**Background**

A consumer brand for robot kits and large model cars wants a high-torque digital servo under its own name, made under contract. Its buyers fit one servo to each joint or steering arm and expect it to replace any standard-size servo. Cheap ones strip their gears or overheat when holding a load.

**Goals**

- Rated in the 35 kg cm class, with at least 3.3 N m at stall on 7.4 V.
- 300 degrees a second without load, at 7.4 V.
- Hold 4 kg on a 25 mm horn (1 N m) lastingly.
- 180 degrees of controlled travel; survive being driven at full torque past either end.
- No more than 1 degree of play at the output.
- The brand's blue on the body, in a finish that does not rub off.

**Constraints**

- Standard tray: 40 x 20 mm body, four 4.5 mm holes on 49 x 10 mm, at most 32 mm below the ears. Trays are notched for a lead at the output end.
- Standard 25-tooth spline with an M3 horn screw.
- Supply 6 to 7.4 V. Command: 50 Hz pulses of 500 to 2,500 microseconds, over a three-wire lead with a JR plug.
- At most 80 g.
- Outdoor dust and splashes; no water rating.
- 50,000 a year, at a factory cost of no more than 10 dollars.
- The contract maker has board assembly, stamping, grinding, milling, turning and gear cutting. It buys from die casters, rubber and plastics moulders, metal powder moulders, extruders, forgers, heat treaters and platers, and from motor, bearing and cable suppliers.

## Design

**What the horn asks for**

Stall sizes the teeth, pins and bearings: 3.3 N m on a 25 mm horn is 132 N sideways at the spline. The lasting load sizes the cooling: 4 kg x 9.81 x 0.025 m is 1 N m.

A coreless or brushless motor would run cooler, but either takes too much of the 10 dollars. I choose a brushed iron-core motor, 17 mm across and 19.5 mm long: 13,000 rpm free and 19 mN m at stall on 7.4 V. At 300 degrees a second the output turns at 50 rpm, so the reduction must be near 250.

**Getting 244 to 1 into a 20 mm body**

A motor lying down would need a right-angle stage. Standing at the far end, it leaves the space under the output for the position sensor, and spur gears do the rest.

Three meshes would need 6.25 to 1 each. With 11 teeth at module 0.5 on the last pinion, the output wheel would have 69 teeth and be over 34 mm across. Four meshes fit: 9:50, 13:50, 10:37 and 11:34, which is 244 to 1. Modules rise with the load: 0.3, 0.3, 0.4 and 0.5. Face widths are 0.8, 1.2, 2.2 and 4.3 mm.

The three intermediate wheels are each 15.3 mm across, in rooms 16 to 17.6 mm wide, so every shaft must stand close to the centre line, and I put them all on it. The first and third gears share a middle pin at x = 1.25, and the second turns on a rear pin at x = 10.7. That is only 0.6 mm from the motor's axis, so the rear pin cannot reach the floor. I stand it on a small tower that bridges the motor pinion, and shape the second gear like a hat that reaches down over the tower.

At stall the last mesh carries 3.3 N m / 8.5 mm = 388 N. I estimate its tooth roots at 660 MPa and its flanks near 2,100 MPa, which rules out brass and plastic. The output gear and the three compound gears are case-hardened 16MnCr5. Hobbing a compound gear needs run-out beside the wheel, and there is only 0.45 mm. Pressing pinion and wheel together fails on the first gear, whose pinion has only 0.48 mm between root and bore. Metal injection moulding makes each in one piece, and 50,000 a year pays for the tools. The bores are reamed before hardening. The motor pinion sees only 14 N, so it is hobbed brass.

**Holding the shafts**

Plain bushes would be cheaper on the output, but they would add friction and play under the horn's pull. I use two 6 x 13 x 3.5 mm ball bearings, 14.1 mm apart, with the last mesh almost midway. In the worst direction the upper one gets 388 / cos 20° x 7.15 / 14.1 = 209 N from the gear and 132 x 21.75 / 14.1 = 204 N from the horn. That is about 410 N against a static rating of 440 N at best, which is tight. The output's journals are ground to 5.99 mm and slide into the inner rings, so no pressing force passes through the balls.

The middle pin is hardened bearing steel, 2.47 mm across. Both meshes push the third gear the same way: 388 + 155 N, about 540 N. Taken as point loads over the 10 mm span, and with the teeth's radial push, this bends the pin with about 760 MPa; the gear's length spreads it and lowers that. Straight in nylon, the pin's upper end would press with 330 / (2.47 x 2.4) = 56 MPa. A 6 mm brass bush brings that to 23 MPa.

The bearing and pin seats are split between two mouldings, the gear deck below and the gear cover above. Two tongues on the deck fit between the cover's walls without play, and two keys fix them lengthwise.

**Heat, colour and the case**

An all-nylon case is lightest and cheapest, but it wraps the motor in insulation while the lasting load heats it with about 2 W (1 A through 2.1 ohms). An all-aluminium case would double the roughly 9 g of mouldings and use up the 80 g. So only the middle layer is aluminium, where the motor sits. The motor stands in a 17.1 mm bore, with 0.05 mm round it, in a body open to the air.

Die casting would suit the volume, but common casting alloys anodise badly and the blue has to last. A 6063 extrusion takes the colour well and needs no draft. It is sawn, faced to 20.8 mm, rebated at both ends, bored and notched for the lead.

The gear cover, deck and bottom cover are moulded in PA6-GF30, with about 0.5 degrees of draft on their deep walls. The cover carries the ears. Four M2 x 32 screws run from below through every layer and 5.3 mm into the cover. Thin O-rings lie in the three seams, under the screw heads and round the shaft. A rubber grommet closes the lead's notch.

**Knowing the angle, and where to stop**

A magnetic encoder would not wear, but a servo potentiometer costs less. It sits on the output's own axis, so it reads the horn and not the gearing's play. Three small ribs in the output gear's socket grip its flatted shaft. Its track covers 220 degrees and it has no end stops.

The gear therefore stops itself. A tab on each face of the output wheel meets lugs in the cover and deck at 98 degrees to either side, 8 degrees beyond the controlled range. At stall the two lugs press with 63 MPa if they share the load.

**Board, wires and assembly**

One board lies across the bottom, soldered to the motor's two tags. It is to carry the controller, the bridge and a current shunt, so that a stalled motor can be cut back; these aren't in the model yet. The lead is 22 AWG; over about 0.3 m each way it loses 0.1 V at 3.5 A. The sensor has three thin wires and a keyed plug.

The lower bearing, the middle pin in its bush, and the rear pin are pressed into the deck. The potentiometer and motor are screwed to it, and the aluminium body slides over them. The sensor is plugged in, then the board is put in from below and soldered, and the grommet is laid in its notch. On top go the first, second, output and third gears, greased. The cover follows with its bushes, seal and bearing, then the bottom cover and the four screws.

For service, the same four screws free the gears, but they free every other layer too. Changing the motor means unsoldering the board.

**Against the brief**

- Tray and spline: met. The body is 40 x 20 mm with holes on 49 x 10 mm and the lead at the output end, and the servo reaches 28.4 mm below the ears (limit 32), screw heads included. The spline has 25 teeth and an M3 thread.
- Stall torque: 19 mN m x 244 x 0.75 is 3.5 N m before seal drag and the losses in lead and bridge. I count on 3.3 N m, to be tested. That is 33.7 kg cm, 4 % under the number that names the class, but the brief sets 3.3 N m as the least for it. Nothing is left to spare, so these losses must be summed first.
- Speed: 13,000 / 244 is 53 rpm, or 320 degrees a second; about 300 after drag, to be tested.
- 1 N m lastingly: needs 5.5 mN m from the motor, 29 % of stall. Its temperature is to be tested.
- Travel: 180 degrees, met mechanically: the stops leave 196 and the track 220. Surviving full torque at the ends isn't shown: one lug may touch before the other, and the deck's alone would take 170 MPa, where moist PA6-GF30 breaks near 110. That lug and its tab must grow before the test.
- Play: about 0.9 degrees estimated at the drawn sizes. A third gear's bore at its upper limit, 0.045 mm wider, adds at least 0.3 and misses the 1 degree, so its tolerance must narrow; to be measured.
- Mass: about 70 g, to be weighed.
- Blue: met by anodising; rubbing to be tested.
- Dust and splashes: to be tested.
- Supply and command: the motor and JR plug are chosen for them; the board's circuit must be added, then tested.
- Cost: not costed; quotes must be added up before release. The brushed motor, the potentiometer, the moulded gears and the nylon layers serve it.

The weak spots are the upper bearing's small margin and the last mesh's flanks, and both stay open. A static rating covers short overloads too, and the motor's 3.5 N m would bring 435 N of the 440, which leaves nothing for knocks on the horn, so a stronger bearing must go in. The flanks exceed the 1,500 MPa or so that case-hardened steel endures; how many stalls they last must be worked out.

design.py (build123d, millimetres) builds the pieces and their assembly, and ends with product, the parts list, where each made piece names the folder of its shop programs. Its other words: bodies: what moves as one, the first standing still; joins: how the copies of a body hold; joints: a tree, each at 0 in the pose drawn; couples: gears, screws, belts and cables; cables: drawn only; order: each copy with the way it comes from, and how far; show: about six seconds of the product at work; stands: false if it is held, hung or bolted down; mounted: what a wall, door or bench holds; yearly: how many are made in a year; spec: the ratings, loads, sizes and flows of such a product; drives: what moves each axis; tools: tool points with their payload; tolerances: datums, sizes and fits that matter, by piece. Part 1 of 2:

FILE: design.py
"""Standard-size 35 kg cm digital servo: iron-core motor, four spur meshes, aluminium middle case."""

import math
from collections import namedtuple

from build123d import *


# Case: four layers, standing on the heads of the case screws
CASE_L, CASE_W, CASE_R = 40, 20, 1.5
HEAD_PROUD, BOTTOM_H, SLEEVE_H, DECK_H, COVER_H = 0.8, 4, 20.8, 2.4, 9.6
Z_BOTTOM = HEAD_PROUD
Z_SLEEVE = Z_BOTTOM + BOTTOM_H
Z_DECK = Z_SLEEVE + SLEEVE_H
Z_COVER = Z_DECK + DECK_H
DRAFT, LEAD_IN, EDGE_R, SEAM_BREAK = 0.5, 0.3, 0.3, 0.15
SEAT_LEAD, SEAT_STRAIN = 0.15, 0.008  # the mouth of a pressed seat, and how far a bush or pin stretches the nylon
ROOM_R, ROOT_R = 0.45, 0.35  # inside corners of the mouldings
WALL, DECK_WALL, PEG_PLAY, PILOT_PLAY = 1.2, 2, 0.1, 0.05
PEG_R, PEG_H, POST_R, SKIRT_R = 1.9, 1, 1.8, 1.2  # round the case screws
TONGUE_X, TONGUE_L, TONGUE_H = -5.8, 20.8, 1.8  # two tongues of the deck fit between the cover's walls without play
KEY_X, KEY_W, KEY_L = -3, 1.2, 1  # two keys of the cover fit slots in the tongues, between the heavy axes
CORD, GROOVE_W, GROOVE_H, SEAL_R = 0.6, 0.8, 0.43, 1.2  # rings in the three seams, squeezed by 28 %
SCREW_CORD, RING_POCKET_H = 0.5, 0.4  # rings under the screw heads, squeezed by 20 %
SCREW_X, SCREW_Y, SCREW_HEAD_D, SCREW_HEAD_H = 17.5, 7.5, 3.8, 1.3
SCREW_D, SCREW_L, SCREW_THREAD_L, SCREW_PITCH = 2, 32, 8, 0.4
SCREW_CLEAR_D, SCREW_PILOT_D, SCREW_PILOT_H, SCREW_RECESS_D, RING_POCKET_D = 2.2, 1.7, 8.4, 4, 3.2
SCREWS = [(sx * SCREW_X, sy * SCREW_Y) for sx in (-1, 1) for sy in (-1, 1)]

# Gear cover, from its seam. The ears have the standard servo pattern of 49 x 10
EAR_L, EAR_W, EAR_Z, EAR_T, EAR_R, EAR_BLEND = 54, 19.2, 0.4, 2.3, 1.8, 0.5
MOUNT_X, MOUNT_Y, MOUNT_D, MOUNT_SLOT = 49, 10, 4.5, 2.4
RIB_T, RIB_H, RIB_FLAT, RIB_L, RIB_NOSE = 1.2, 1.8, 1.3, 4.4, 0.8
SHOULDER_R, CROWN_H, CROWN_SLOPE, CROWN_BLEND, FOOT_BLEND = 0.4, 2.8, 1.5, 0.5, 0.3
CROWN_BASE = (-18.8, 18.2, 18.2, 1.3, 3)  # from x, to x, width, corner radii at the shaft end and the far end
CROWN_TOP = (-18.3, 16.9, 17.2, 1, 2.6)
BOSS_D, BOSS_TOP_D, BOSS_H, SHAFT_HOLE_D = 13.2, 12, 1.1, 6.2
CROWN_ROOM, ROOF_T = (-7, 15.6, 15.6, 1.6, 1.6), 1.3
CORNER_CORE_AT, CORNER_CORE_D = 5.7, 1.4
LABEL_X, LABEL_L, LABEL_W, LABEL_T, LABEL_R, LABEL_GAP = 4.2, 11.6, 15.4, 0.1, (0.6, 1.8), 0.1

# Gear train, 244 to 1. Thinning is taken off the tooth at the pitch circle; a pair's sum is its backlash, 0.9 degrees at the output with the pins' play
Gear = namedtuple("Gear", "module teeth shift thinning root_r")
MOTOR_PINION, FIRST_WHEEL = Gear(0.3, 9, 0.5, 0.03, 0.1), Gear(0.3, 50, -0.5, 0.04, 0.15)
FIRST_PINION, SECOND_WHEEL = Gear(0.3, 13, 0.5, 0.035, 0.1), Gear(0.3, 50, -0.5, 0.035, 0.15)
SECOND_PINION, THIRD_WHEEL = Gear(0.4, 10, 0.5, 0.05, 0.12), Gear(0.4, 37, -0.375, 0, 0.24)  # roots at 630 MPa at stall
THIRD_PINION, OUTPUT_WHEEL = Gear(0.5, 11, 0.5, 0.07, 0.15), Gear(0.5, 34, -0.5, -0.03, 0.3)  # 388 N and roots at 660 MPa at stall
MESHES = [(MOTOR_PINION, FIRST_WHEEL), (FIRST_PINION, SECOND_WHEEL), (SECOND_PINION, THIRD_WHEEL), (THIRD_PINION, OUTPUT_WHEEL)]
FIRST_FACE, SECOND_FACE, THIRD_FACE, OUTPUT_FACE, MOTOR_PINION_L = 0.8, 1.2, 2.2, 4.3, 2.2
PRESSURE_ANGLE, TIP_CUT = 20, 0.2  # the pinions' tips are shortened by 0.2 modules, which leaves lands of 0.4
CENTRES = [pinion.module * ((pinion.teeth + wheel.teeth) / 2 + pinion.shift + wheel.shift) for pinion, wheel in MESHES]
RATIOS = [wheel.teeth / pinion.teeth for pinion, wheel in MESHES]
X_OUTPUT = -10
X_MIDDLE = X_OUTPUT + CENTRES[3]
X_MOTOR, X_REAR = X_MIDDLE + CENTRES[0], X_MIDDLE + CENTRES[1]
END_PLAY, WHEEL_GAP, TIP_GAP = 0.2, 0.45, 0.2  # the gears are drawn resting; risen by their end play, two wheels stay 0.25 apart
MIDDLE_BORE, REAR_BORE, PIN_PLAY, PIN_GRIP, BORE_BREAK = 2.5, 1.5, 0.03, 0.02, 0.1  # at stall the middle pin carries 540 N and bends with 630 MPa
MIDDLE_PIN_D, REAR_PIN_D = MIDDLE_BORE - PIN_PLAY, REAR_BORE - PIN_PLAY
MIDDLE_BUSH_D, REAR_BUSH_D, BUSH_H, BUSH_PLAY, BUSH_CHAMFER, BUSH_PROUD = 6, 3.2, 3.1, 0.01, 0.2, 0.2  # 23 MPa on the nylon at stall
DECK_BUSH_D, DECK_BUSH_H, COLLAR_D, COLLAR_H = 7, 1.6, 8, 0.25  # the first gear runs on this bush's collar
THRUST_D, THRUST_H = 3.3, 0.2  # the third gear runs on this ring of the first
HAT_D, HAT_BORE, HAT_DEPTH, REAR_SEAT_H = 10, 7.8, 4.5, 3  # the second gear reaches down over the tower
Z_FIRST = Z_DECK + COLLAR_H
Z_SECOND = Z_FIRST + FIRST_FACE + WHEEL_GAP
Z_THIRD = Z_SECOND + SECOND_FACE + WHEEL_GAP
Z_THIRD_WHEEL = Z_THIRD + OUTPUT_FACE + WHEEL_GAP
Z_GEARS_TOP = Z_THIRD_WHEEL + THIRD_FACE
Z_TOWER, Z_COVER_BUSH = Z_SECOND + HAT_DEPTH, Z_GEARS_TOP + END_PLAY
Z_PINS_TOP = Z_COVER_BUSH + BUSH_H - END_PLAY
MIDDLE_PIN_L, REAR_PIN_L = Z_PINS_TOP - Z_DECK + DECK_BUSH_H, Z_PINS_TOP - Z_TOWER + REAR_SEAT_H

# Output gear, from the underside of its wheel. The spline is the 25T servo standard, with an M3 horn screw
Z_OUTPUT, Z_TIP, TRAVEL = Z_THIRD, 45.5, 90
SPLINE_TEETH, SPLINE_D, SPLINE_ROOT_D, SPLINE_LAND, SPLINE_CHAMFER = 25, 5.9, 5.3, 0.12, (0.5, 0.7)
HORN_SCREW_D, HORN_DRILL_D, HORN_SINK_D, HORN_THREAD_L, HORN_DRILL_L = 3, 2.5, 4.1, 5, 7
BEARING_D, BEARING_OD, BEARING_W, INNER_RING_D, OUTER_RING_D = 6, 13, 3.5, 8, 11.1  # 618/6, static rating 440 N; 210 N on each at stall, 410 N at most with a 25 mm horn
JOURNAL_D, HUB_D = BEARING_D - 0.01, 6.7  # the outer rings are pressed into the mouldings, and the journals slide into the inner rings
BEARING_GRIP, BEARING_SINK, RELIEF_D, RELIEF_H, BEARING_BOSS_D = 0.06, 0.1, 11.4, 0.2, 16
TAB_ANGLE, STOP_ANGLE, TAB_GAP = 720 / OUTPUT_WHEEL.teeth, 98, 0.3  # a tab two teeth wide on each face meets lugs in cover and deck: 63 MPa at stall
UPPER_TAB_R, LOWER_TAB_R, TAB_ROOT_R, LUG_R, LUG_T = 8.65, 7.75, 0.2, 6.7, 2.6
SHAFT_CORD, GLAND_D, GLAND_H = 0.7, 7.15, 0.75  # the shaft's ring, squeezed by 17 %
Z_LOWER_BEARING, Z_UPPER_BEARING = Z_DECK - BEARING_SINK - BEARING_W, Z_COVER_BUSH + BUSH_PROUD
Z_GLAND = Z_UPPER_BEARING + BEARING_W + RELIEF_H
OUTPUT_H, OUTPUT_FOOT = Z_TIP - Z_OUTPUT, Z_LOWER_BEARING - Z_OUTPUT
HUB_FOOT, HUB_TOP, JOURNAL_TOP = OUTPUT_FOOT + BEARING_W, Z_UPPER_BEARING - END_PLAY - Z_OUTPUT, Z_GLAND + GLAND_H + LEAD_IN - Z_OUTPUT

# Motor and potentiometer, under the deck
Z_MOTOR, MOTOR_D, MOTOR_L, MOTOR_SHAFT_D, MOTOR_SHAFT_L = 23.9, 17, 19.5, 1.5, 3.6
MOTOR_PILOT_D, MOTOR_PILOT_H, MOTOR_CAP_D, MOTOR_CAP_H, MOTOR_TAIL_D, MOTOR_TAIL_H = 5, 1.2, 16, 0.5, 4, 0.6
MOTOR_HOLES_R, MOTOR_SCREW_D, MOTOR_SCREW_L, MOTOR_THREAD_L = 5.5, 1.6, 3, 2.5
MOTOR_PEG_D, MOTOR_PEG_H = 1.4, 1  # it enters the third hole in the motor's face, and so sets the polarity
MOTOR_TAB_Y, MOTOR_TAB, PINION_GRIP = 6.2, (1.2, 0.3, 1.6), 0.02
ARMATURE_D, ARMATURE_L, AIR_GAP, MOTOR_END_T, SHAFT_PLAY = 12, 12.8, 0.2, 0.5, 0.02
MOTOR_HEAD_D, MOTOR_HEAD_H, MOTOR_HEAD_SINK, POT_HEAD_H, POT_FLOOR_T = 3.2, 1.3, 0.4, 1.1, 2
TOWER_D, PINION_ROOM_D = 7.2, 4.1
POT_W, POT_H, POT_PILOT_D, POT_PILOT_H, POT_SHAFT_D, POT_FLAT_X, POT_FLAT_L = 11, 6, 4.5, 0.8, 3, 0.7, 3.2
POT_PEG_X, POT_PEG_D = -4, 1  # the peg and the shaft's single flat set the sensor's zero
POT_SCREW_Y, POT_SCREW_D, POT_SCREW_L, POT_HEAD_D, POT_BOSS_D, POT_PILOT_HOLE = 6.1, 1.7, 4, 4.6, 3.5, 1.4
SOCKET_PLAY, SOCKET_DEPTH, CRUSH_H, CRUSH_PITCH = 0.07, 12, 0.1, 1.6  # the output gear's socket for that shaft, which also cores the hub
POT_CLAMP = 0.15  # the bosses stop short, so that the screw heads press on the potentiometer
POT_TAG_X, POT_TAG_L, POT_WIRE_D, POT_PITCH = 5, 1.5, 0.6, 2
Z_POT = Z_LOWER_BEARING - RELIEF_H - WALL
POT_SCREWS = [(X_OUTPUT, side * POT_SCREW_Y) for side in (-1, 1)]
MOTOR_SCREWS = [(X_MOTOR, side * MOTOR_HOLES_R) for side in (-1, 1)]

# Middle case: an extrusion with a ring round the motor
MOTOR_BORE, MOTOR_CORED_D, RIM, REBATE_H, REBATE_R, EDGE_BREAK = 17.1, 16.6, WALL - PEG_PLAY, 2, 1.6, 0.15
SLEEVE_WALL, CHANNEL_RIB_Y, CHANNEL_RIB_L, PROFILE_R = 1.3, 5.6, 1.6, 0.4
NOTCH_W, NOTCH_H, GROMMET_SQUEEZE = 6.6, 3.2, 0.3  # the closed case squeezes the grommet onto the lead

# Bottom cover, board, and what lies on it
BOTTOM_WALL, BOTTOM_FLOOR = 1.6, 1
FINGER_X, FINGER_H = -16.8, 3.5  # two fingers at the lead's end: turned round, the cover stands on the motor's ring and won't close
BOARD_L, BOARD_W, BOARD_T, INSULATOR_T = 36.2, 16.2, 0.8, 0.2
Z_BOARD = Z_MOTOR - MOTOR_L - INSULATOR_T - BOARD_T
LEDGE_X, LEDGE_T, LEDGE_Y = -12, 1, 7.5  # the motor's tags carry one end of the board, two ledges the other
LEAD_PADS = [(-14, k * 2.2) for k in (-1, 0, 1)]  # ground, supply, signal
MOTOR_PADS = [(X_MOTOR, side * MOTOR_TAB_Y) for side in (-1, 1)]
LEAD_HOLE, MOTOR_HOLE, TAIL_HOLE = 0.9, 1.4, 4.4
CAPACITOR_AT, CAPACITOR_H, PAD_W, PAD_T = (-9.7, -1.9), 7.7, 7, 3.5  # the pad presses the board onto its ledges
HEADER_AT, HEADER, HEADER_PITCH = (X_OUTPUT, 5.95), (5, 2.9, 4.25), 1  # the sensor's socket and plug are the JST SH standard
SENSOR_NOSE, SENSOR_BACK, SENSOR_KEY, SENSOR_GRIP = (4, 1.9, 2.95), (4, 2.8, 2.05), 0.5, 0.03

# Lead: a three-wire ribbon, wound twice round the case. The plug is the JR standard, 2.54 mm pitch
WIRE_D, WEB_T, FLANGE_T, FLANGE_LAP = 1.6, 0.6, 0.8, 0.9
Z_LEAD = Z_SLEEVE + NOTCH_H / 2
PLUG_L, PLUG_W, PLUG_T, PLUG_PITCH, PLUG_KEY, PLUG_KEY_L = 14, 7.9, 2.7, 2.54, 0.7, 8.8
PLUG_CAVITY, PLUG_NOSE, PLUG_MOUTH, PLUG_PIN, CONTACT_L = 1.9, 0.8, 1, 0.64, 10
CONTACT_R, CRIMP_L, SOCKET_L, WINDOW_X, WINDOW_L = 0.5, 2, 6, 9, 3
PLUG_AT, PLUG_TILT = (-8.9, -11.4, 13.8), 5
LEAD_BENDS = [  # corners of the middle wire's way, each with its bend radius
    ((-25.4, 0, Z_LEAD), 5), ((-24.6, -10.6, 5.3), 5), ((-8, -12.2, 5.4), 80), ((21.5, -11.6, 5), 5), ((22, 0, 3.5), 60), ((21.5, 11.6, 2.5), 5), ((5, 11.8, 3), 40),
    ((-21.8, 11.7, 11.4), 5), ((-21.8, -12, 10.3), 5), ((-11, -13.8, 10.8), 30), ((7, -13.8, 11.4), 50), ((21.8, -11.6, 13.2), 5), ((23.5, 1, 12.8), 35), ((22.4, 11.8, 12.6), 5),
    ((-22, 12, 19.5), 5.5), ((-23.2, -11.6, 17.4), 5.5), ((-13.5, -11.4, 14.3), 14),
]
LEAD_TWIST, LEAD_SPREAD, LEAD_STEP = 16, 12, 2.5
UP, DOWN = [0, 0, 1], [0, 0, -1]


def level(z):
    return Plane.XY.offset(z)


def underside(z):
    return Plane((0, 0, z), x_dir=(1, 0, 0), z_dir=(0, 0, -1))


def label_plane():
    """The falling half of the gear cover's top."""
    return Plane(Pos(0, 0, COVER_H + CROWN_H) * Rot(0, CROWN_SLOPE, 0))


def case_outline(inset=0, radius=CASE_R):
    with BuildSketch() as outline:
        RectangleRounded(CASE_L - 2 * inset, CASE_W - 2 * inset, radius)
    return outline.sketch


def room_outline(inset, post_r):
    """The inside of a moulding, less a screw post in each corner."""
    with BuildSketch() as outline:
        Rectangle(CASE_L - 2 * inset, CASE_W - 2 * inset)
        with GridLocations(2 * (SCREW_X + post_r), 2 * (SCREW_Y + post_r), 2, 2):
            RectangleRounded(4 * post_r, 4 * post_r, post_r, mode=Mode.SUBTRACT)
        fillet([v for v in outline.vertices() if max(abs(v.X) - CASE_L / 2, abs(v.Y) - CASE_W / 2) > -inset - 0.01], ROOM_R)
    return outline.sketch


def hollow(outline, depth, taper=0):
    """The hollow of a moulding, from its mouth on z = 0 up to its rounded floor."""
    with BuildPart() as room:
        extrude(outline, amount=depth)
        if taper:
            draft(room.faces().filter_by(Plane.XY, reverse=True), Plane.XY, taper)
        fillet(room.edges().group_by(Axis.Z)[-1], ROOT_R)
    return room.part


def groove_outline():
    with BuildSketch() as groove:
        add(case_outline(WALL - GROOVE_W, SEAL_R + GROOVE_W / 2))
        add(case_outline(WALL, SEAL_R - GROOVE_W / 2), mode=Mode.SUBTRACT)
    return groove.sketch


def pocket(d, depth, taper=0, lead=LEAD_IN):
    """A flat-bottomed hole with a lead-in, sunk from z = 0."""
    floor_r = d / 2 - (depth - LEAD_IN) * math.tan(math.radians(taper))
    with BuildPart() as hole:
        with BuildSketch(Plane.XZ):
            Polygon((0, 0), (d / 2 + lead, 0), (d / 2, -LEAD_IN), (floor_r, -depth), (0, -depth), align=None)
        revolve(axis=Axis.Z)
    return hole.part


def seat_d(d):
    return round(d * (1 - SEAT_STRAIN), 2)


def seat(d, depth):
    """The pocket that grips a bush or a pin of this diameter."""
    return pocket(seat_d(d), depth, lead=SEAT_LEAD)


def bearing_seat(depth):
    """Its shoulder touches the outer ring only."""
    with BuildPart() as hole:
        add(pocket(BEARING_OD - BEARING_GRIP, depth, lead=SEAT_LEAD))
        with BuildSketch(underside(-depth)):
            Circle(RELIEF_D / 2)
        extrude(amount=RELIEF_H)
    return hole.part


def crown_outline(x0, x1, width, near_r, far_r):
    with BuildSketch() as outline:
        with Locations(((x0 + x1) / 2, 0)):
            Rectangle(x1 - x0, width)
        fillet(outline.vertices().group_by(Axis.X)[-1], far_r)
        fillet(outline.vertices().group_by(Axis.X)[0], near_r)
    return outline.sketch


def polar(radius, angle):
    return radius * math.cos(angle), radius * math.sin(angle)


def tip_radius(gear):
    return gear.module * (gear.teeth / 2 + gear.shift + 1 - TIP_CUT * (gear.shift > 0))


def gear_outline(gear):
    """Involute teeth with rounded roots, the first of them on +x. A wheel's roots are as much shallower as its pinion's tips are shorter."""
    alpha, step = math.radians(PRESSURE_ANGLE), 2 * math.pi / gear.teeth
    pitch_r, tip_r = gear.module * gear.teeth / 2, tip_radius(gear)
    base_r, floor_r = pitch_r * math.cos(alpha), tip_r - gear.module * (2.25 - TIP_CUT)
    thickness = gear.module * (math.pi / 2 + 2 * gear.shift * math.tan(alpha)) - gear.thinning

    def half(r):
        beta = math.acos(min(1, base_r / r))
        return thickness / 2 / pitch_r + math.tan(alpha) - alpha - math.tan(beta) + beta

    # the root's fillet touches the involute or, inside the base circle, the radius under it
    centre_r = floor_r + gear.root_r
    foot_r, fillet_end = math.sqrt(centre_r**2 - gear.root_r**2), half(base_r) + math.asin(gear.root_r / centre_r)
    if foot_r > base_r:
        foot_r, fillet_end = math.hypot(base_r, math.sqrt(centre_r**2 - base_r**2) - gear.root_r), half(centre_r) + gear.root_r / base_r
    radii = [foot_r + (tip_r - foot_r) * share for share in (0, 0.2, 0.4, 0.7, 1)]
    with BuildLine() as tooth:
        for side in (-1, 1):
            flank = [polar(r, side * half(r)) for r in radii]
            RadiusArc(polar(floor_r, side * fillet_end), flank[0], -side * gear.root_r)
            ThreePointArc(*flank[:3])
            ThreePointArc(*flank[2:])
        ThreePointArc(*(polar(tip_r, side * half(tip_r)) for side in (-1, 0, 1)))
        ThreePointArc(*(polar(floor_r, turn) for turn in (fillet_end, step / 2, step - fillet_end)))
    with BuildSketch() as outline:
        add(Face(Wire([edge.rotate(Axis.Z, 360 * k / gear.teeth) for k in range(gear.teeth) for edge in tooth.edges()])))
    return outline.sketch


def lug_outline(width):
    """The two lugs that a stop tab meets, about the output axis and out to this width. The bearing passes between them."""
    with BuildSketch() as lugs:
        Rectangle(CASE_W, LUG_T, rotation=180 - STOP_ANGLE - TAB_ANGLE / 2, align=(Align.MIN, Align.MAX))
        Circle(LUG_R, mode=Mode.SUBTRACT)
        Rectangle(CASE_W, width, mode=Mode.INTERSECT)
        mirror(about=Plane.XZ)
    return lugs.sketch


def cover_shell():
    """The gear cover's outside."""
    ear_top, top = EAR_Z + EAR_T, COVER_H + CROWN_H
    with BuildPart() as ribs:
        with BuildSketch(Plane.XZ):
            root = CASE_L / 2
            Polygon((root - 0.5, EAR_Z), (root + RIB_L, EAR_Z), (root + RIB_L, ear_top + RIB_NOSE), (root + RIB_FLAT, ear_top + RIB_H), (root - 0.5, ear_top + RIB_H), align=None)
            mirror(about=Plane.YZ)  # the left rib
        extrude(amount=RIB_T / 2, both=True)
        fillet([e for e in ribs.edges() if e.center().Z > EAR_Z + 1 and abs(e.center().X) > root and abs(e.center().Y) > RIB_T / 4], EDGE_R)
    with BuildPart() as crown:
        with BuildSketch(level(COVER_H)):
            add(crown_outline(*CROWN_BASE))
        with BuildSketch(level(top)):
            add(crown_outline(*CROWN_TOP))
        loft(ruled=True)
        with BuildSketch(Plane.XZ) as fall:
            drop = CASE_L / 2 * math.tan(math.radians(CROWN_SLOPE))
            Polygon((-CASE_L / 2, top), (0, top), (CASE_L / 2, top - drop), (CASE_L / 2, top + 1), (-CASE_L / 2, top + 1), align=None)
            fillet(fall.vertices().sort_by(Axis.X)[2], 200)
        extrude(amount=CASE_W, both=True, mode=Mode.SUBTRACT)
        fillet([e for e in crown.edges() if e.center().Z > top - 1 and (abs(e.center().Y) > 1 or abs(e.center().X) > 10)], CROWN_BLEND)
    with BuildPart() as ears:
        with BuildSketch(level(EAR_Z)):
            RectangleRounded(EAR_L, EAR_W, EAR_R)
        extrude(amount=EAR_T, taper=DRAFT)
        fillet(ears.edges().group_by(Axis.Z)[-1], EDGE_R)
    with BuildPart() as shell:
        with BuildSketch(level(EAR_Z)):
            add(case_outline())
        extrude(amount=COVER_H - EAR_Z, taper=DRAFT)
        fillet(shell.edges().group_by(Axis.Z)[-1], SHOULDER_R)
        add(ears.part)
        fillet([e for e in shell.edges().filter_by_position(Axis.Z, ear_top - 0.01, ear_top + 0.01) if abs(abs(e.center().X) - CASE_L / 2) < CASE_R / 2], EAR_BLEND)
        extrude(case_outline(), amount=EAR_Z)
        chamfer(shell.edges().group_by(Axis.Z)[0], SEAM_BREAK)
        add([ribs.part, crown.part])
        fillet(shell.faces().filter_by(Plane.XY).sort_by(Axis.Z)[-2].inner_wires()[0].edges(), FOOT_BLEND)
        with Locations((X_OUTPUT, 0, top)):
            Cone(BOSS_D / 2, BOSS_TOP_D / 2, BOSS_H, align=(Align.CENTER, Align.CENTER, Align.MIN))
        fillet([e for e in shell.edges().filter_by(GeomType.CIRCLE) if e.is_closed], CROWN_BLEND)
        with BuildSketch(level(EAR_Z)):
            with GridLocations(MOUNT_X, MOUNT_Y, 2, 2):
                Circle(MOUNT_D / 2)
            with GridLocations(EAR_L, MOUNT_Y, 2, 2):
                Rectangle(EAR_L - MOUNT_X, MOUNT_SLOT)
        extrude(amount=EAR_T + EAR_BLEND, mode=Mode.SUBTRACT)
        with BuildSketch(label_plane()):
            add(crown_outline(LABEL_X, LABEL_X + LABEL_L, LABEL_W, *LABEL_R))
            offset(amount=LABEL_GAP)
        extrude(amount=LABEL_T, both=True, mode=Mode.SUBTRACT)
    return shell.part


def make_gear_cover():
    top, mouth, gland_z = COVER_H + CROWN_H, Z_UPPER_BEARING - Z_COVER, Z_GLAND - Z_COVER
    roof = top - ROOF_T
    with BuildPart() as gear_room:
        add([hollow(room_outline(WALL, POST_R), COVER_H - WALL, DRAFT), hollow(crown_outline(*CROWN_ROOM), roof, DRAFT)])
        with BuildSketch(), Locations((X_OUTPUT, 0)):
            Circle(tip_radius(OUTPUT_WHEEL) + TIP_GAP)
        extrude(amount=mouth, taper=DRAFT)
        # stop lugs and keys
        with BuildSketch(level(Z_THIRD_WHEEL - Z_COVER)), Locations((X_OUTPUT, 0)):
            add(lug_outline(CASE_W))
        extrude(amount=COVER_H, mode=Mode.SUBTRACT)
        with BuildSketch(), Locations((KEY_X, 0)), GridLocations(0, CASE_W - 2 * WALL, 1, 2):
            Rectangle(KEY_W, 2 * KEY_L)
        extrude(amount=top, mode=Mode.SUBTRACT)
        # bosses for the upper bearing and the bushes, tied to each other and to the walls
        with BuildSketch(level(mouth)):
            with Locations((X_OUTPUT, 0)):
                Circle(BEARING_BOSS_D / 2)
            with Locations((X_MIDDLE, 0)):
                Circle(MIDDLE_BUSH_D / 2 + WALL)
                Rectangle(RIB_T, CASE_W)
                Rectangle(CENTRES[1], RIB_T, align=(Align.MIN, Align.CENTER))
            with Locations((X_REAR, 0)):
                Circle(REAR_BUSH_D / 2 + WALL)
        extrude(amount=COVER_H, mode=Mode.SUBTRACT)
    with BuildPart() as cover:
        add(cover_shell())
        add(gear_room.part, mode=Mode.SUBTRACT)
        with Locations(underside(mouth)):
            with Locations((X_OUTPUT, 0)):
                add(bearing_seat(BEARING_W), mode=Mode.SUBTRACT)
            for x, d in ((X_MIDDLE, MIDDLE_BUSH_D), (X_REAR, REAR_BUSH_D)):
                with Locations((x, 0)):
                    add(seat(d, BUSH_H - BUSH_PROUD), mode=Mode.SUBTRACT)
            with Locations((X_OUTPUT - CORNER_CORE_AT, 0)), GridLocations(0, 2 * CORNER_CORE_AT, 1, 2):
                Hole(CORNER_CORE_D / 2, roof - mouth)
        with Locations(underside(gland_z)), Locations((X_OUTPUT, 0)):
            add(pocket(GLAND_D, GLAND_H, lead=SEAT_LEAD), mode=Mode.SUBTRACT)
            Hole(SHAFT_HOLE_D / 2)
        with Locations(underside(0)), Locations(*SCREWS):
            add(pocket(SCREW_PILOT_D, SCREW_PILOT_H, DRAFT, SEAT_LEAD), mode=Mode.SUBTRACT)
    return cover.part


def make_gear_deck():
    """Its floor hangs in the middle case's rebate."""
    motor_z, pot_z, tower_top, second_z = (z - Z_DECK for z in (Z_MOTOR, Z_POT, Z_TOWER, Z_SECOND))
    with BuildPart() as tongues:
        with BuildSketch(level(DECK_H)):
            with Locations((TONGUE_X, 0)), GridLocations(0, CASE_W - 2 * WALL - DECK_WALL, 1, 2):
                Rectangle(TONGUE_L, DECK_WALL, align=(Align.MIN, Align.CENTER))
            with Locations((KEY_X, 0)):
                Rectangle(KEY_W, CASE_W, mode=Mode.SUBTRACT)
        extrude(amount=TONGUE_H)
        chamfer(tongues.edges().group_by(Axis.Z)[-1], LEAD_IN)
    with BuildPart() as deck:
        extrude(case_outline(), amount=DECK_H)
        extrude(room_outline(WALL, SKIRT_R), amount=WALL, dir=(0, 0, -1))
        chamfer(deck.edges().group_by(Axis.Z)[0], LEAD_IN)
        add(tongues.part)
        with Locations(underside(DECK_H + TONGUE_H)):
            add(hollow(room_outline(DECK_WALL, POST_R), DECK_H + TONGUE_H, DRAFT), mode=Mode.SUBTRACT)
        with BuildSketch(level(second_z + END_PLAY - WHEEL_GAP)), Locations((X_REAR, 0)):
            Circle(tip_radius(SECOND_WHEEL) + TIP_GAP)
        extrude(amount=DECK_H, mode=Mode.SUBTRACT)
        with BuildSketch(level(0), level(DECK_H - GROOVE_H)):
            add(groove_outline())
        extrude(amount=GROOVE_H, mode=Mode.SUBTRACT)
        # stop lugs
        with BuildSketch(), Locations((X_OUTPUT, 0)):
            add(lug_outline(CASE_W - WALL - DECK_WALL))
        extrude(amount=Z_OUTPUT - TAB_GAP - Z_DECK)
        # tower for the rear pin, over the motor pinion; the first gear drops straight past its hollow side
        with BuildSketch():
            with Locations((X_REAR, 0)):
                Circle(TOWER_D / 2)
            with Locations((X_MIDDLE, 0)):
                Circle(tip_radius(FIRST_WHEEL) + TIP_GAP, mode=Mode.SUBTRACT)
        extrude(amount=tower_top, taper=DRAFT)
        # underneath: the bush's boss, the motor's seat and peg, the bearing's cup, the potentiometer's bosses
        with BuildSketch():
            with Locations((X_MIDDLE, 0)):
                Circle(DECK_BUSH_D / 2 + WALL)
            with Locations((X_MOTOR, 0)):
                Circle(TOWER_D / 2)
                SlotCenterToCenter(2 * MOTOR_HOLES_R, 2 * PEG_R, rotation=90)
                SlotCenterPoint((MOTOR_HOLES_R / 2, 0), (MOTOR_HOLES_R, 0), 2 * WALL)
        extrude(amount=motor_z)
        with Locations((X_MOTOR + MOTOR_HOLES_R, 0, motor_z - MOTOR_PEG_H)):
            add(pin(MOTOR_PEG_D, MOTOR_PEG_H + WALL, LEAD_IN))
        with BuildSketch(underside(0)), Locations((X_OUTPUT, 0)):
            Circle(BEARING_BOSS_D / 2)
        extrude(amount=-pot_z, taper=DRAFT)
        with BuildSketch(underside(pot_z)), Locations(*POT_SCREWS):
            Circle(POT_BOSS_D / 2)
        extrude(amount=POT_H - POT_CLAMP, taper=DRAFT)
        add([deck_seats(), motor_way()], mode=Mode.SUBTRACT)
        with Locations((X_REAR, 0, tower_top)):
            add(seat(REAR_PIN_D, REAR_SEAT_H), mode=Mode.SUBTRACT)
        with Locations(underside(pot_z)):
            for x, d in ((X_OUTPUT, POT_PILOT_D + PEG_PLAY), (X_OUTPUT + POT_PEG_X, POT_PEG_D + PEG_PLAY)):
                with Locations((x, 0)):
                    add(pocket(d, WALL), mode=Mode.SUBTRACT)
        with Locations(underside(pot_z - POT_H + POT_CLAMP)), Locations(*POT_SCREWS):
            add(pocket(POT_PILOT_HOLE, POT_SCREW_L + 1), mode=Mode.SUBTRACT)
        with Locations(*SCREWS):
            Hole(SCREW_CLEAR_D / 2)
    return deck.part


def deck_seats():
    """What is sunk into the deck's floor from above: the seats of the lower bearing, the bush and the motor screws."""
    with BuildPart() as seats:
        with Locations((X_OUTPUT, 0)):
            add(bearing_seat(Z_DECK - Z_LOWER_BEARING))
        with Locations((X_MIDDLE, 0)):
            add(seat(DECK_BUSH_D, Z_DECK - Z_MOTOR))
        for d, depth in ((MOTOR_HEAD_D + LEAD_IN, MOTOR_HEAD_SINK), (MOTOR_SCREW_D + 2 * PEG_PLAY, Z_DECK - Z_MOTOR)):
            with BuildSketch(), Locations(*MOTOR_SCREWS):
                Circle(d / 2)
            extrude(amount=-depth)
    return seats.part


def motor_way():
    """The bore under the deck's tower, for the motor's pilot and pinion."""
    face, r = Z_MOTOR - Z_DECK, (MOTOR_PILOT_D + PILOT_PLAY) / 2
    ceiling = face + MOTOR_SHAFT_L + LEAD_IN
    with BuildPart() as way:
        with BuildSketch(Plane.XZ), Locations((X_MOTOR, 0)):
            Polygon((0, face), (r + LEAD_IN, face), (r, face + LEAD_IN), (r, face + MOTOR_PILOT_H), (PINION_ROOM_D / 2, ceiling), (0, ceiling), align=None)
        revolve(axis=Axis((X_MOTOR, 0, 0), (0, 0, 1)))
    return way.part


def sleeve_section():
    """The extruded section: a room for the potentiometer, a ring for the motor and a channel for each screw. Its inside is"""
    channel_r = CASE_W / 2 - SLEEVE_WALL - SCREW_Y
    with BuildSketch() as room:
        add(case_outline(SLEEVE_WALL, channel_r))
        with Locations((X_MOTOR, 0)):
            Circle(MOTOR_BORE / 2 + WALL, mode=Mode.SUBTRACT)
            Rectangle(CASE_L, CASE_W, align=(Align.MIN, Align.CENTER), mode=Mode.SUBTRACT)
        fillet(room.vertices().group_by(Axis.X)[-1], 2 * PROFILE_R)
        with Locations((SLEEVE_WALL - CASE_L / 2, 0)), GridLocations(0, 2 * CHANNEL_RIB_Y, 1, 2):
            SlotOverall(2 * CHANNEL_RIB_L, WALL, mode=Mode.SUBTRACT)
    with BuildSketch() as motor_room:
        with Locations((X_MOTOR, 0)):
            Circle(MOTOR_CORED_D / 2)
        with Locations((SCREW_X, 0)):
            SlotCenterToCenter(2 * SCREW_Y, 2 * channel_r, rotation=90)
        fillet([v for v in motor_room.vertices() if v.X < SCREW_X and 1 < abs(v.Y) < SCREW_Y - 1], PROFILE_R)
    with BuildSketch() as section:
        add(case_outline())
        add([room.sketch, motor_room.sketch], mode=Mode.SUBTRACT)
    return section.sketch


def make_middle_case():
    with BuildPart() as sleeve:
        extrude(sleeve_section(), amount=SLEEVE_H)
        ends = sleeve.faces().filter_by(Plane.XY)
        chamfer([e for end in ends for e in end.outer_wire().edges()], EDGE_BREAK)
        # rebates, motor bore and grommet notch
        with BuildSketch(level(0), level(SLEEVE_H - REBATE_H)):
            add(case_outline(RIM, REBATE_R))
        extrude(amount=REBATE_H, mode=Mode.SUBTRACT)
        with Locations((X_MOTOR, 0, SLEEVE_H)):
            Hole(MOTOR_BORE / 2)
        with Locations((-CASE_L / 2, 0, 0)):
            Box(4 * WALL, NOTCH_W, 2 * NOTCH_H, mode=Mode.SUBTRACT)
    return sleeve.part


def make_bottom_cover():
    head_seat = SCREW_HEAD_H - HEAD_PROUD
    with BuildPart() as pegs:  # they reach part of the way round the screws, and register in the middle case's rebate
        with BuildSketch(level(BOTTOM_H)):
            with Locations(*SCREWS):
                Circle(PEG_R)
            add(case_outline(WALL), mode=Mode.INTERSECT)
            with GridLocations(2 * SCREW_X + PEG_R, 2 * SCREW_Y + PEG_R, 2, 2):
                Rectangle(PEG_R + 0.6, PEG_R + 0.6, mode=Mode.SUBTRACT)
        extrude(amount=PEG_H)
        tips = pegs.edges().group_by(Axis.Z)[-1].filter_by(GeomType.LINE)
        chamfer([e for e in tips if abs(e.center().X) > SCREW_X + 1 or abs(e.center().Y) > SCREW_Y + 1], LEAD_IN)
        with BuildSketch(level(BOTTOM_H)):
            with Locations(*SCREWS[:2]):
                Circle(PEG_R)
            with Locations((FINGER_X, 0)):
                Rectangle(CASE_L, CASE_W - 2 * BOTTOM_WALL, align=(Align.MIN, Align.CENTER), mode=Mode.INTERSECT)
        extrude(amount=FINGER_H)
    with BuildPart() as bottom:
        with BuildSketch(underside(BOTTOM_H)):
            add(case_outline())
        extrude(amount=BOTTOM_H, taper=DRAFT)
        fillet(bottom.edges().group_by(Axis.Z)[0], EDGE_R)
        # room, ledges for the board, seal groove and screw seats
        with Locations(underside(BOTTOM_H)):
            add(hollow(room_outline(BOTTOM_WALL, PEG_R), BOTTOM_H - BOTTOM_FLOOR), mode=Mode.SUBTRACT)
        with BuildSketch(level(BOTTOM_FLOOR)):
            with Locations((LEDGE_X, 0)), GridLocations(0, 2 * LEDGE_Y + BOTTOM_WALL, 1, 2):
                Rectangle(LEDGE_T, BOTTOM_WALL)
        extrude(amount=Z_BOARD - Z_BOTTOM - BOTTOM_FLOOR)
        with BuildSketch(level(BOTTOM_H - GROOVE_H)):
            add(groove_outline())
        extrude(amount=GROOVE_H, mode=Mode.SUBTRACT)
        add(pegs.part)
        with Locations(underside(0)), Locations(*SCREWS):
            CounterBoreHole(SCREW_CLEAR_D / 2, SCREW_RECESS_D / 2, head_seat)
            Hole(RING_POCKET_D / 2, head_seat + RING_POCKET_H)
    return bottom.part


def tab_outline(radius):
    with BuildSketch() as tab:
        Polygon((0, 0), *(polar(2 * radius, math.radians(180 + side * TAB_ANGLE / 2)) for side in (-1, 1)), align=None)
        Circle(radius, mode=Mode.INTERSECT)
    return tab.sketch


def make_output_gear(stock=0):
    """With stock, the blank as sintered: the screw hole only cored, and that much to grind on both journals."""
    step, land = 2 * math.pi / SPLINE_TEETH, SPLINE_LAND / SPLINE_D
    with BuildPart() as spline:
        with BuildSketch(level(JOURNAL_TOP)):
            tooth = ((SPLINE_D, -land), (SPLINE_D, land), (SPLINE_ROOT_D, step / 2 - land / 2), (SPLINE_ROOT_D, step / 2 + land / 2))
            Polygon(*(polar(d / 2, k * step + turn) for k in range(SPLINE_TEETH) for d, turn in tooth), align=None)
        extrude(amount=OUTPUT_H - JOURNAL_TOP)
        with BuildSketch(Plane.XZ):
            across, down = SPLINE_CHAMFER
            Polygon((SPLINE_D / 2 - across, OUTPUT_H), (SPLINE_D / 2 + across, OUTPUT_H - 2 * down), (SPLINE_D / 2 + across, OUTPUT_H), align=None)
        revolve(axis=Axis.Z, mode=Mode.SUBTRACT)
    with BuildPart() as gear:
        # wheel, stop tabs, hub and journals
        extrude(gear_outline(OUTPUT_WHEEL), amount=OUTPUT_FACE)
        extrude(tab_outline(UPPER_TAB_R), amount=Z_GEARS_TOP - Z_OUTPUT)
        extrude(tab_outline(LOWER_TAB_R), amount=Z_DECK + TAB_GAP - Z_OUTPUT)
        with BuildSketch(Plane.XZ):
            hub, journal = HUB_D / 2, JOURNAL_D / 2 + stock
            Polygon((0, OUTPUT_FOOT), (JOURNAL_D / 2 - SEAT_LEAD, OUTPUT_FOOT), (journal, OUTPUT_FOOT + LEAD_IN), (journal, HUB_FOOT), (hub, HUB_FOOT), (hub, HUB_TOP),
                    (journal, HUB_TOP), (journal, JOURNAL_TOP - LEAD_IN), (SPLINE_D / 2, JOURNAL_TOP), (0, JOURNAL_TOP), align=None)
        revolve(axis=Axis.Z)
        wheel_faces = gear.faces().filter_by(Plane.XY).sort_by(SortBy.AREA)[-2:]
        fillet([e for e in wheel_faces.edges() if e.length > HUB_D / 2], TAB_ROOT_R)
        add(spline.part)
        # socket for the potentiometer's shaft: three ribs bite into the brass and leave no play
        socket_r, flat_x = POT_SHAFT_D / 2 + SOCKET_PLAY, POT_FLAT_X + SOCKET_PLAY
        with BuildSketch(level(OUTPUT_FOOT)):
            Circle(socket_r)
            with Locations((flat_x, 0)):
                Rectangle(POT_SHAFT_D, 2 * POT_SHAFT_D, align=(Align.MIN, Align.CENTER), mode=Mode.SUBTRACT)
            with Locations((flat_x, CRUSH_PITCH / 2), (flat_x, -CRUSH_PITCH / 2), (-socket_r, 0)):
                Circle(CRUSH_H, mode=Mode.SUBTRACT)
        extrude(amount=SOCKET_DEPTH, mode=Mode.SUBTRACT)
        with Locations((0, 0, OUTPUT_FOOT)):
            Cone(socket_r + LEAD_IN, POT_FLAT_X - SEAT_LEAD, 2 * LEAD_IN, align=(Align.CENTER, Align.CENTER, Align.MIN), mode=Mode.SUBTRACT)
        if stock:
            with Locations((0, 0, OUTPUT_H)):
                Hole(HORN_DRILL_D / 2 - 0.25, HORN_DRILL_L - 1)
        else:
            with BuildSketch(Plane.XZ):
                sink, point = (HORN_SINK_D - HORN_SCREW_D) / 2, HORN_DRILL_D / 2 / math.tan(math.radians(70))
                section = [(0, 0), (HORN_SINK_D / 2, 0), (HORN_SCREW_D / 2, sink), (HORN_SCREW_D / 2, HORN_THREAD_L), (HORN_DRILL_D / 2, HORN_THREAD_L), (HORN_DRILL_D / 2, HORN_DRILL_L), (0, HORN_DRILL_L + point)]
                Polygon(*((r, OUTPUT_H - depth) for r, depth in section), align=None)
            revolve(axis=Axis.Z, mode=Mode.SUBTRACT)
    return gear.part


def bore(d, start, end):
    """A reamed hole with both its edges broken."""
    r, mouth = d / 2, d / 2 + BORE_BREAK
    with BuildPart() as hole:
        with BuildSketch(Plane.XZ):
            Polygon((0, start), (mouth, start), (r, start + BORE_BREAK), (r, end - BORE_BREAK), (mouth, end), (0, end), align=None)
        revolve(axis=Axis.Z)
    return hole.part


def make_motor_pinion():  # its pointed end leads the first wheel into mesh
    r = tip_radius(MOTOR_PINION)
    with BuildPart() as pinion:
        extrude(gear_outline(MOTOR_PINION), amount=MOTOR_PINION_L)
        with BuildSketch(Plane.XZ):
            Polygon((r - LEAD_IN, MOTOR_PINION_L), (r + LEAD_IN, MOTOR_PINION_L - 2 * LEAD_IN), (r + LEAD_IN, MOTOR_PINION_L), align=None)
        revolve(axis=Axis.Z, mode=Mode.SUBTRACT)
        add(bore(MOTOR_SHAFT_D - PINION_GRIP, 0, MOTOR_PINION_L), mode=Mode.SUBTRACT)
    return pinion.part


def make_first_gear():
    length = Z_THIRD - Z_FIRST
    with BuildPart() as gear:
        extrude(gear_outline(FIRST_WHEEL), amount=FIRST_FACE)
        extrude(gear_outline(FIRST_PINION), amount=length - THRUST_H)
        Cylinder(THRUST_D / 2, length, align=(Align.CENTER, Align.CENTER, Align.MIN))
        add(bore(MIDDLE_BORE, 0, length), mode=Mode.SUBTRACT)
    return gear.part


def make_second_gear():
    length = Z_GEARS_TOP - Z_SECOND
    with BuildPart() as gear:
        extrude(gear_outline(SECOND_WHEEL), amount=SECOND_FACE)
        with BuildSketch():
            Circle(HAT_D / 2)
        extrude(amount=Z_THIRD_WHEEL - WHEEL_GAP - Z_SECOND, taper=DRAFT)
        fillet(gear.edges().group_by(Axis.Z)[-1], EDGE_R)
        extrude(gear_outline(SECOND_PINION), amount=length)
        with Locations(underside(0)):
            add(pocket(HAT_BORE, HAT_DEPTH, DRAFT), mode=Mode.SUBTRACT)
        add(bore(REAR_BORE, HAT_DEPTH, length), mode=Mode.SUBTRACT)
    return gear.part


def make_third_gear():  # as it lies in the case, pinion down
    length = Z_GEARS_TOP - Z_THIRD
    with BuildPart() as gear:
        extrude(gear_outline(THIRD_PINION), amount=length)
        with BuildSketch(level(length - THIRD_FACE)):
            add(gear_outline(THIRD_WHEEL))
        extrude(amount=THIRD_FACE)
        add(bore(MIDDLE_BORE, 0, length), mode=Mode.SUBTRACT)
    return gear.part


def pin(d, length, end=0.15):
    with BuildPart() as part:
        with BuildSketch():
            Circle(d / 2)
        extrude(amount=length)
        chamfer(part.edges().filter_by(GeomType.CIRCLE), end)
    return part.part


def make_middle_pin():
    return pin(MIDDLE_PIN_D, MIDDLE_PIN_L, LEAD_IN)


def make_rear_pin():
    return pin(REAR_PIN_D, REAR_PIN_L, LEAD_IN)


def cover_bush(d, pin_d):
    with BuildPart() as bush:
        add(pin(d, BUSH_H, BUSH_CHAMFER))
        add(bore(pin_d + BUSH_PLAY, 0, BUSH_H), mode=Mode.SUBTRACT)
    return bush.part


def make_middle_bush():
    return cover_bush(MIDDLE_BUSH_D, MIDDLE_PIN_D)


def make_rear_bush():
    return cover_bush(REAR_BUSH_D, REAR_PIN_D)


def make_deck_bush():
    with BuildPart() as bush:
        with BuildSketch():
            Circle(DECK_BUSH_D / 2)
        extrude(amount=DECK_BUSH_H)
        chamfer(bush.edges().group_by(Axis.Z)[0], BUSH_CHAMFER)
        with BuildSketch(level(DECK_BUSH_H)):
            Circle(COLLAR_D / 2)
        extrude(amount=COLLAR_H)
        add(bore(MIDDLE_PIN_D - PIN_GRIP, 0, DECK_BUSH_H + COLLAR_H), mode=Mode.SUBTRACT)
    return bush.part


def ring(inside, outside, width):
    with BuildPart() as part:
        with BuildSketch():
            Circle(outside / 2)
            Circle(inside / 2, mode=Mode.SUBTRACT)
        extrude(amount=width)
        chamfer(part.edges().filter_by(GeomType.CIRCLE), 0.15)
    return part.part


def make_bearing_inner_ring():
    return ring(BEARING_D, INNER_RING_D, BEARING_W)


def make_bearing_outer_ring():
    with BuildPart() as outer:
        add(ring(OUTER_RING_D, BEARING_OD, BEARING_W))
        with Locations((0, 0, BEARING_W / 4)):
            add(ring(INNER_RING_D + 0.1, OUTER_RING_D + 0.4, BEARING_W / 2))
    return outer.part


def make_motor():
    with BuildPart() as motor:
        with BuildSketch():
            Circle(MOTOR_D / 2)
        extrude(amount=MOTOR_CAP_H - MOTOR_L)
        fillet(motor.edges().filter_by(GeomType.CIRCLE), EDGE_R)
        add(pin(MOTOR_PILOT_D, MOTOR_PILOT_H, 0.2))
        for d, length in ((MOTOR_CAP_D, MOTOR_L), (MOTOR_TAIL_D, MOTOR_L + MOTOR_TAIL_H)):
            Cylinder(d / 2, length, align=(Align.CENTER, Align.CENTER, Align.MAX))
        with BuildSketch(level(-MOTOR_L)):
            with GridLocations(0, 2 * MOTOR_TAB_Y, 1, 2):
                Rectangle(*MOTOR_TAB[:2])
        extrude(amount=-MOTOR_TAB[2])
        with PolarLocations(MOTOR_HOLES_R, 3, -90, 270):
            Hole(MOTOR_SCREW_D / 2, MOTOR_THREAD_L)
        Hole(MOTOR_SHAFT_D / 2 + SHAFT_PLAY, MOTOR_L - MOTOR_END_T)
        with Locations((0, 0, -MOTOR_L / 2)):
            Cylinder(ARMATURE_D / 2 + AIR_GAP, ARMATURE_L + END_PLAY, mode=Mode.SUBTRACT)
    return motor.part


def make_motor_rotor():  # a three-pole armature
    with BuildPart() as rotor:
        with BuildSketch(level(-MOTOR_L / 2)):
            Circle(ARMATURE_D / 2)
            with PolarLocations(ARMATURE_D / 2, 3):
                Rectangle(ARMATURE_D / 2, MOTOR_SHAFT_D, mode=Mode.SUBTRACT)
        extrude(amount=ARMATURE_L / 2, both=True)
        tail_z = MOTOR_END_T + END_PLAY / 2 - MOTOR_L
        with Locations((0, 0, tail_z)):
            add(pin(MOTOR_SHAFT_D, MOTOR_SHAFT_L - tail_z))
    return rotor.part


def make_potentiometer():
    with BuildPart() as pot:
        with BuildSketch():
            RectangleRounded(POT_W, POT_W, 1.5)
            with GridLocations(0, 2 * POT_SCREW_Y, 1, 2):
                Circle(POT_BOSS_D / 2 + PEG_PLAY, mode=Mode.SUBTRACT)
        extrude(amount=-POT_H)
        with BuildSketch():
            Circle(POT_PILOT_D / 2)
            with Locations((POT_PEG_X, 0)):
                Circle(POT_PEG_D / 2)
        extrude(amount=POT_PILOT_H)
        with BuildSketch(level(-POT_H)):
            with Locations((POT_TAG_X, 0)), GridLocations(0, POT_PITCH, 1, 3):
                Rectangle(0.3, 1)
        extrude(amount=-POT_TAG_L)
        Hole(POT_SHAFT_D / 2 + SHAFT_PLAY, POT_H - POT_FLOOR_T)
    return pot.part

def make_potentiometer_shaft():
    tail_z, flat_z = POT_FLOOR_T + END_PLAY / 2 - POT_H, Z_LOWER_BEARING - END_PLAY - Z_POT
    with BuildPart() as shaft:
        with Locations((0, 0, tail_z)):
            add(pin(POT_SHAFT_D, flat_z + POT_FLAT_L - tail_z, LEAD_IN))
        with BuildSketch(level(flat_z)), Locations((POT_FLAT_X, 0)):
            Rectangle(POT_SHAFT_D, POT_SHAFT_D, align=(Align.MIN, Align.CENTER))
        extrude(amount=POT_FLAT_L, mode=Mode.SUBTRACT)
    return shaft.part


def sensor_nose(grip=0):
    """The end of the sensor's plug, which two chamfers key in its socket."""
    with BuildSketch() as nose:
        Rectangle(SENSOR_NOSE[0] - grip, SENSOR_NOSE[1] - grip)
        chamfer(nose.vertices().group_by(Axis.Y)[0], SENSOR_KEY)
    return nose.sketch


def make_sensor_plug():  # from the mouth of its socket
    with BuildPart() as plug:
        extrude(sensor_nose(), amount=SENSOR_NOSE[2], dir=DOWN)
        Box(*SENSOR_BACK, align=(Align.CENTER, Align.CENTER, Align.MIN))
    return plug.part


def make_sensor_socket():
    with BuildPart() as socket:
        Box(*HEADER, align=(Align.CENTER, Align.CENTER, Align.MIN))
        with BuildSketch(level(HEADER[2])):
            add(sensor_nose(SENSOR_GRIP))
        extrude(amount=-SENSOR_NOSE[2], mode=Mode.SUBTRACT)
    return socket.part


def pan_screw(d, length, head_d, head_h):
    """A cross-recessed pan head screw: its head stands on z = 0, its shank points down."""
    with BuildPart() as screw:
        with BuildSketch():
            Circle(head_d / 2)
        extrude(amount=head_h)
        fillet(screw.edges().group_by(Axis.Z)[-1], 0.6 * head_h)
        with BuildSketch():
            Circle(d / 2)
        extrude(amount=-length)
        chamfer(screw.edges().group_by(Axis.Z)[0], 0.12 * d)
        with BuildSketch(level(head_h)):
            Rectangle(d, d / 4)
            Rectangle(d / 4, d)
        extrude(amount=-0.7 * head_h, mode=Mode.SUBTRACT)
    return screw.part


def make_case_screw():
    return pan_screw(SCREW_D, SCREW_L, SCREW_HEAD_D, SCREW_HEAD_H)


def make_motor_screw():
    return pan_screw(MOTOR_SCREW_D, MOTOR_SCREW_L, MOTOR_HEAD_D, MOTOR_HEAD_H)


def make_potentiometer_screw():
    return pan_screw(POT_SCREW_D, POT_SCREW_L, POT_HEAD_D, POT_HEAD_H)


def make_screw_seal():
    with BuildPart() as seal:
        Torus((SCREW_D + SCREW_CORD) / 2, SCREW_CORD / 2)
    return seal.part


def make_shaft_seal():
    with BuildPart() as seal:
        Torus((BEARING_D + SHAFT_CORD) / 2, SHAFT_CORD / 2)
    return seal.part


def make_case_seal():  # an O-ring, stretched into its groove
    way = case_outline(WALL - GROOVE_W / 2, SEAL_R).wire()
    with BuildPart() as seal:
        with BuildSketch(Plane(way @ 0, z_dir=way % 0)):
            Circle(CORD / 2)
        sweep(path=way)
    return seal.part


def ribbon_outline():
    with BuildSketch() as ribbon:
        Rectangle(2 * WIRE_D, WEB_T)
        for k in (-1, 0, 1):
            with Locations((k * WIRE_D, 0)):
                Circle(WIRE_D / 2)
    return ribbon.sketch


def make_grommet():  # along x from the case's outer face, as moulded
    with BuildPart() as grommet:
        with BuildSketch(Plane.YZ), Locations((0, GROMMET_SQUEEZE / 2)):
            Rectangle(NOTCH_W + GROMMET_SQUEEZE, NOTCH_H + GROMMET_SQUEEZE)
        extrude(amount=SLEEVE_WALL)
        with BuildSketch(Plane.YZ.offset(-FLANGE_T), Plane.YZ.offset(SLEEVE_WALL)) as flanges:
            with Locations((0, FLANGE_LAP / 2)):
                Rectangle(NOTCH_W + 2 * FLANGE_LAP, NOTCH_H + FLANGE_LAP)
            fillet(flanges.vertices().group_by(Axis.Y)[-1], FLANGE_LAP)
        extrude(amount=FLANGE_T)
        with BuildSketch(Plane.YZ):
            add(ribbon_outline())
        extrude(amount=SLEEVE_WALL + FLANGE_T, both=True, mode=Mode.SUBTRACT)
    return grommet.part


def board_outline():
    with BuildSketch() as outline:
        Rectangle(BOARD_L, BOARD_W)
        add(room_outline(0, PEG_R + 0.3), mode=Mode.INTERSECT)
        with Locations((X_MOTOR, 0)):
            Circle(TAIL_HOLE / 2, mode=Mode.SUBTRACT)
    return outline.sketch


def make_control_board():
    with BuildPart() as board:
        extrude(board_outline(), amount=BOARD_T)
        for pads, hole in ((LEAD_PADS, LEAD_HOLE), (MOTOR_PADS, MOTOR_HOLE)):
            with Locations(*pads):
                Hole(hole / 2)
    return board.part


def make_insulator():
    with BuildPart() as sheet:
        with BuildSketch():
            Circle(MOTOR_CAP_D / 2)
            Circle(TAIL_HOLE / 2, mode=Mode.SUBTRACT)
            with GridLocations(0, 2 * MOTOR_TAB_Y + 4, 1, 2):
                RectangleRounded(3, 5.6, 0.5, mode=Mode.SUBTRACT)
        extrude(amount=INSULATOR_T)
    return sheet.part


def make_foam_pad():
    with BuildPart() as pad:
        with BuildSketch():
            RectangleRounded(PAD_W, PAD_W, 1)
        extrude(amount=PAD_T)
    return pad.part


def make_label():
    with BuildPart() as label:
        extrude(crown_outline(0, LABEL_L, LABEL_W, *LABEL_R), amount=LABEL_T)
    return label.part


def make_plug_housing():
    """Along x from the end where the wires go in. Two chamfers key it in its socket."""
    with BuildPart() as housing:
        with BuildSketch(Plane.YZ):
            Rectangle(PLUG_T, PLUG_W)
        extrude(amount=PLUG_L - PLUG_KEY_L)
        with BuildSketch(Plane.YZ.offset(PLUG_L - PLUG_KEY_L)) as nose:
            Rectangle(PLUG_T, PLUG_W)
            chamfer(nose.vertices().group_by(Axis.X)[0], PLUG_KEY)
        extrude(amount=PLUG_KEY_L)
        # contact cavities, mouths and latch windows
        with BuildSketch(Plane.YZ), GridLocations(0, PLUG_PITCH, 1, 3):
            RectangleRounded(PLUG_CAVITY, PLUG_CAVITY, CONTACT_R)
        extrude(amount=PLUG_L - PLUG_NOSE, mode=Mode.SUBTRACT)
        with BuildSketch(Plane.YZ), GridLocations(0, PLUG_PITCH, 1, 3):
            Rectangle(PLUG_MOUTH, PLUG_MOUTH)
        extrude(amount=PLUG_L, mode=Mode.SUBTRACT)
        with BuildSketch(Plane.XZ), Locations((WINDOW_X, 0)), GridLocations(0, PLUG_PITCH, 1, 3):
            Rectangle(WINDOW_L, PLUG_MOUTH)
        extrude(amount=-PLUG_T, mode=Mode.SUBTRACT)
    return housing.part


def make_plug_contact():
    with BuildPart() as contact:
        with BuildSketch(Plane.YZ):
            RectangleRounded(PLUG_CAVITY, PLUG_CAVITY, CONTACT_R)
        extrude(amount=CONTACT_L)
        with BuildSketch(Plane.YZ):
            Circle(WIRE_D / 2)
        extrude(amount=CRIMP_L, mode=Mode.SUBTRACT)
        with BuildSketch(Plane.YZ.offset(CONTACT_L)):
            Rectangle(PLUG_PIN, PLUG_PIN)
        extrude(amount=-SOCKET_L, mode=Mode.SUBTRACT)
    return contact.part


PLUG = Pos(PLUG_AT) * Rot(0, PLUG_TILT, 0)
CONTACTS = [PLUG * Pos(PLUG_L - PLUG_NOSE - CONTACT_L, 0, -k * PLUG_PITCH) for k in (-1, 0, 1)]


def lead_wire(k):
    """The way of one wire (-1 ground, 0 supply, 1 signal) from its pad to its contact. The ribbon leaves flat and twists upright."""
    corners = [(-CASE_L / 2, 0, Z_LEAD), *(corner for corner, _ in LEAD_BENDS), PLUG_AT]
    way = FilletPolyline(*corners, radius=[radius for _, radius in LEAD_BENDS]).wire()

    def ease(t):
        return (1 - math.cos(math.pi * min(max(t, 0), 1))) / 2

    def place(s):
        ahead = way.tangent_at(s / way.length)
        across = ahead.cross(Vector(0, 0, 1)).normalized()
        twist = math.pi / 2 * ease(s / LEAD_TWIST)
        pitch = PLUG_PITCH + (WIRE_D - PLUG_PITCH) * ease((way.length - s) / LEAD_SPREAD)
        return way.position_at(s / way.length) + (across * math.cos(twist) + ahead.cross(across) * math.sin(twist)) * (k * pitch)

    count = round(way.length / LEAD_STEP)
    stations = [way.length * i / count for i in range(count)]
    contact = CONTACTS[k + 1]
    through = [(Vector(*LEAD_PADS[k + 1], Z_BOARD + BOARD_T), Vector(-1, 0, 1)), (Vector(SLEEVE_WALL + FLANGE_T - CASE_L / 2, k * WIRE_D, Z_LEAD), Vector(-1, 0, 0))]
    through += [(place(s), place(s + 0.05) - place(s)) for s in stations]
    through += [((contact * Pos(x, 0, 0)).position, contact.x_axis.direction) for x in (-3, 1.5)]
    return [["case", list(point), list(ahead.normalized())] for point, ahead in through]


def sensor_wire(k):
    """From a tag of the potentiometer (-1 ground, 0 wiper, 1 5 V) to the plug. The loop beside the motor's ring lets the board be plugged in outside the case."""
    (x, y), top = HEADER_AT, Z_BOARD + BOARD_T + HEADER[2] + SENSOR_BACK[2]
    tag_x, lane = X_OUTPUT + POT_TAG_X, k * HEADER_PITCH
    through = [
        ([tag_x, k * POT_PITCH, Z_POT - POT_H - POT_TAG_L], DOWN), ([tag_x, k * POT_PITCH - 3, 9 - lane], [0, -1, 0]), ([-2.5, -7.8, 9.4 - lane], [1, 0, 0.3]),
        ([-0.2, -5, 11.6 - lane], [0, 0.8, 0.6]), ([-1, 1, 16.5 - lane], [-0.1, 1, 0]), ([-3, y - lane - 0.5, 14.4], [-0.6, 0.4, -0.7]),
        ([x + 2.2 - lane, y - 1.2 * lane, top + 2.2], [-1, 0.3 * k, 0]), ([x - lane, y, top], DOWN),
    ]
    return [["case", point, ahead] for point, ahead in through]


if __name__ == "__main__":
    case_seal, inner_ring, outer_ring = make_case_seal(), make_bearing_inner_ring(), make_bearing_outer_ring()
    case_screw, screw_seal, motor_screw, pot_screw, contact = make_case_screw(), make_screw_seal(), make_motor_screw(), make_potentiometer_screw(), make_plug_contact()
    over = Rot(180, 0, 0)
    seal_lift = GROOVE_H - CORD / 2
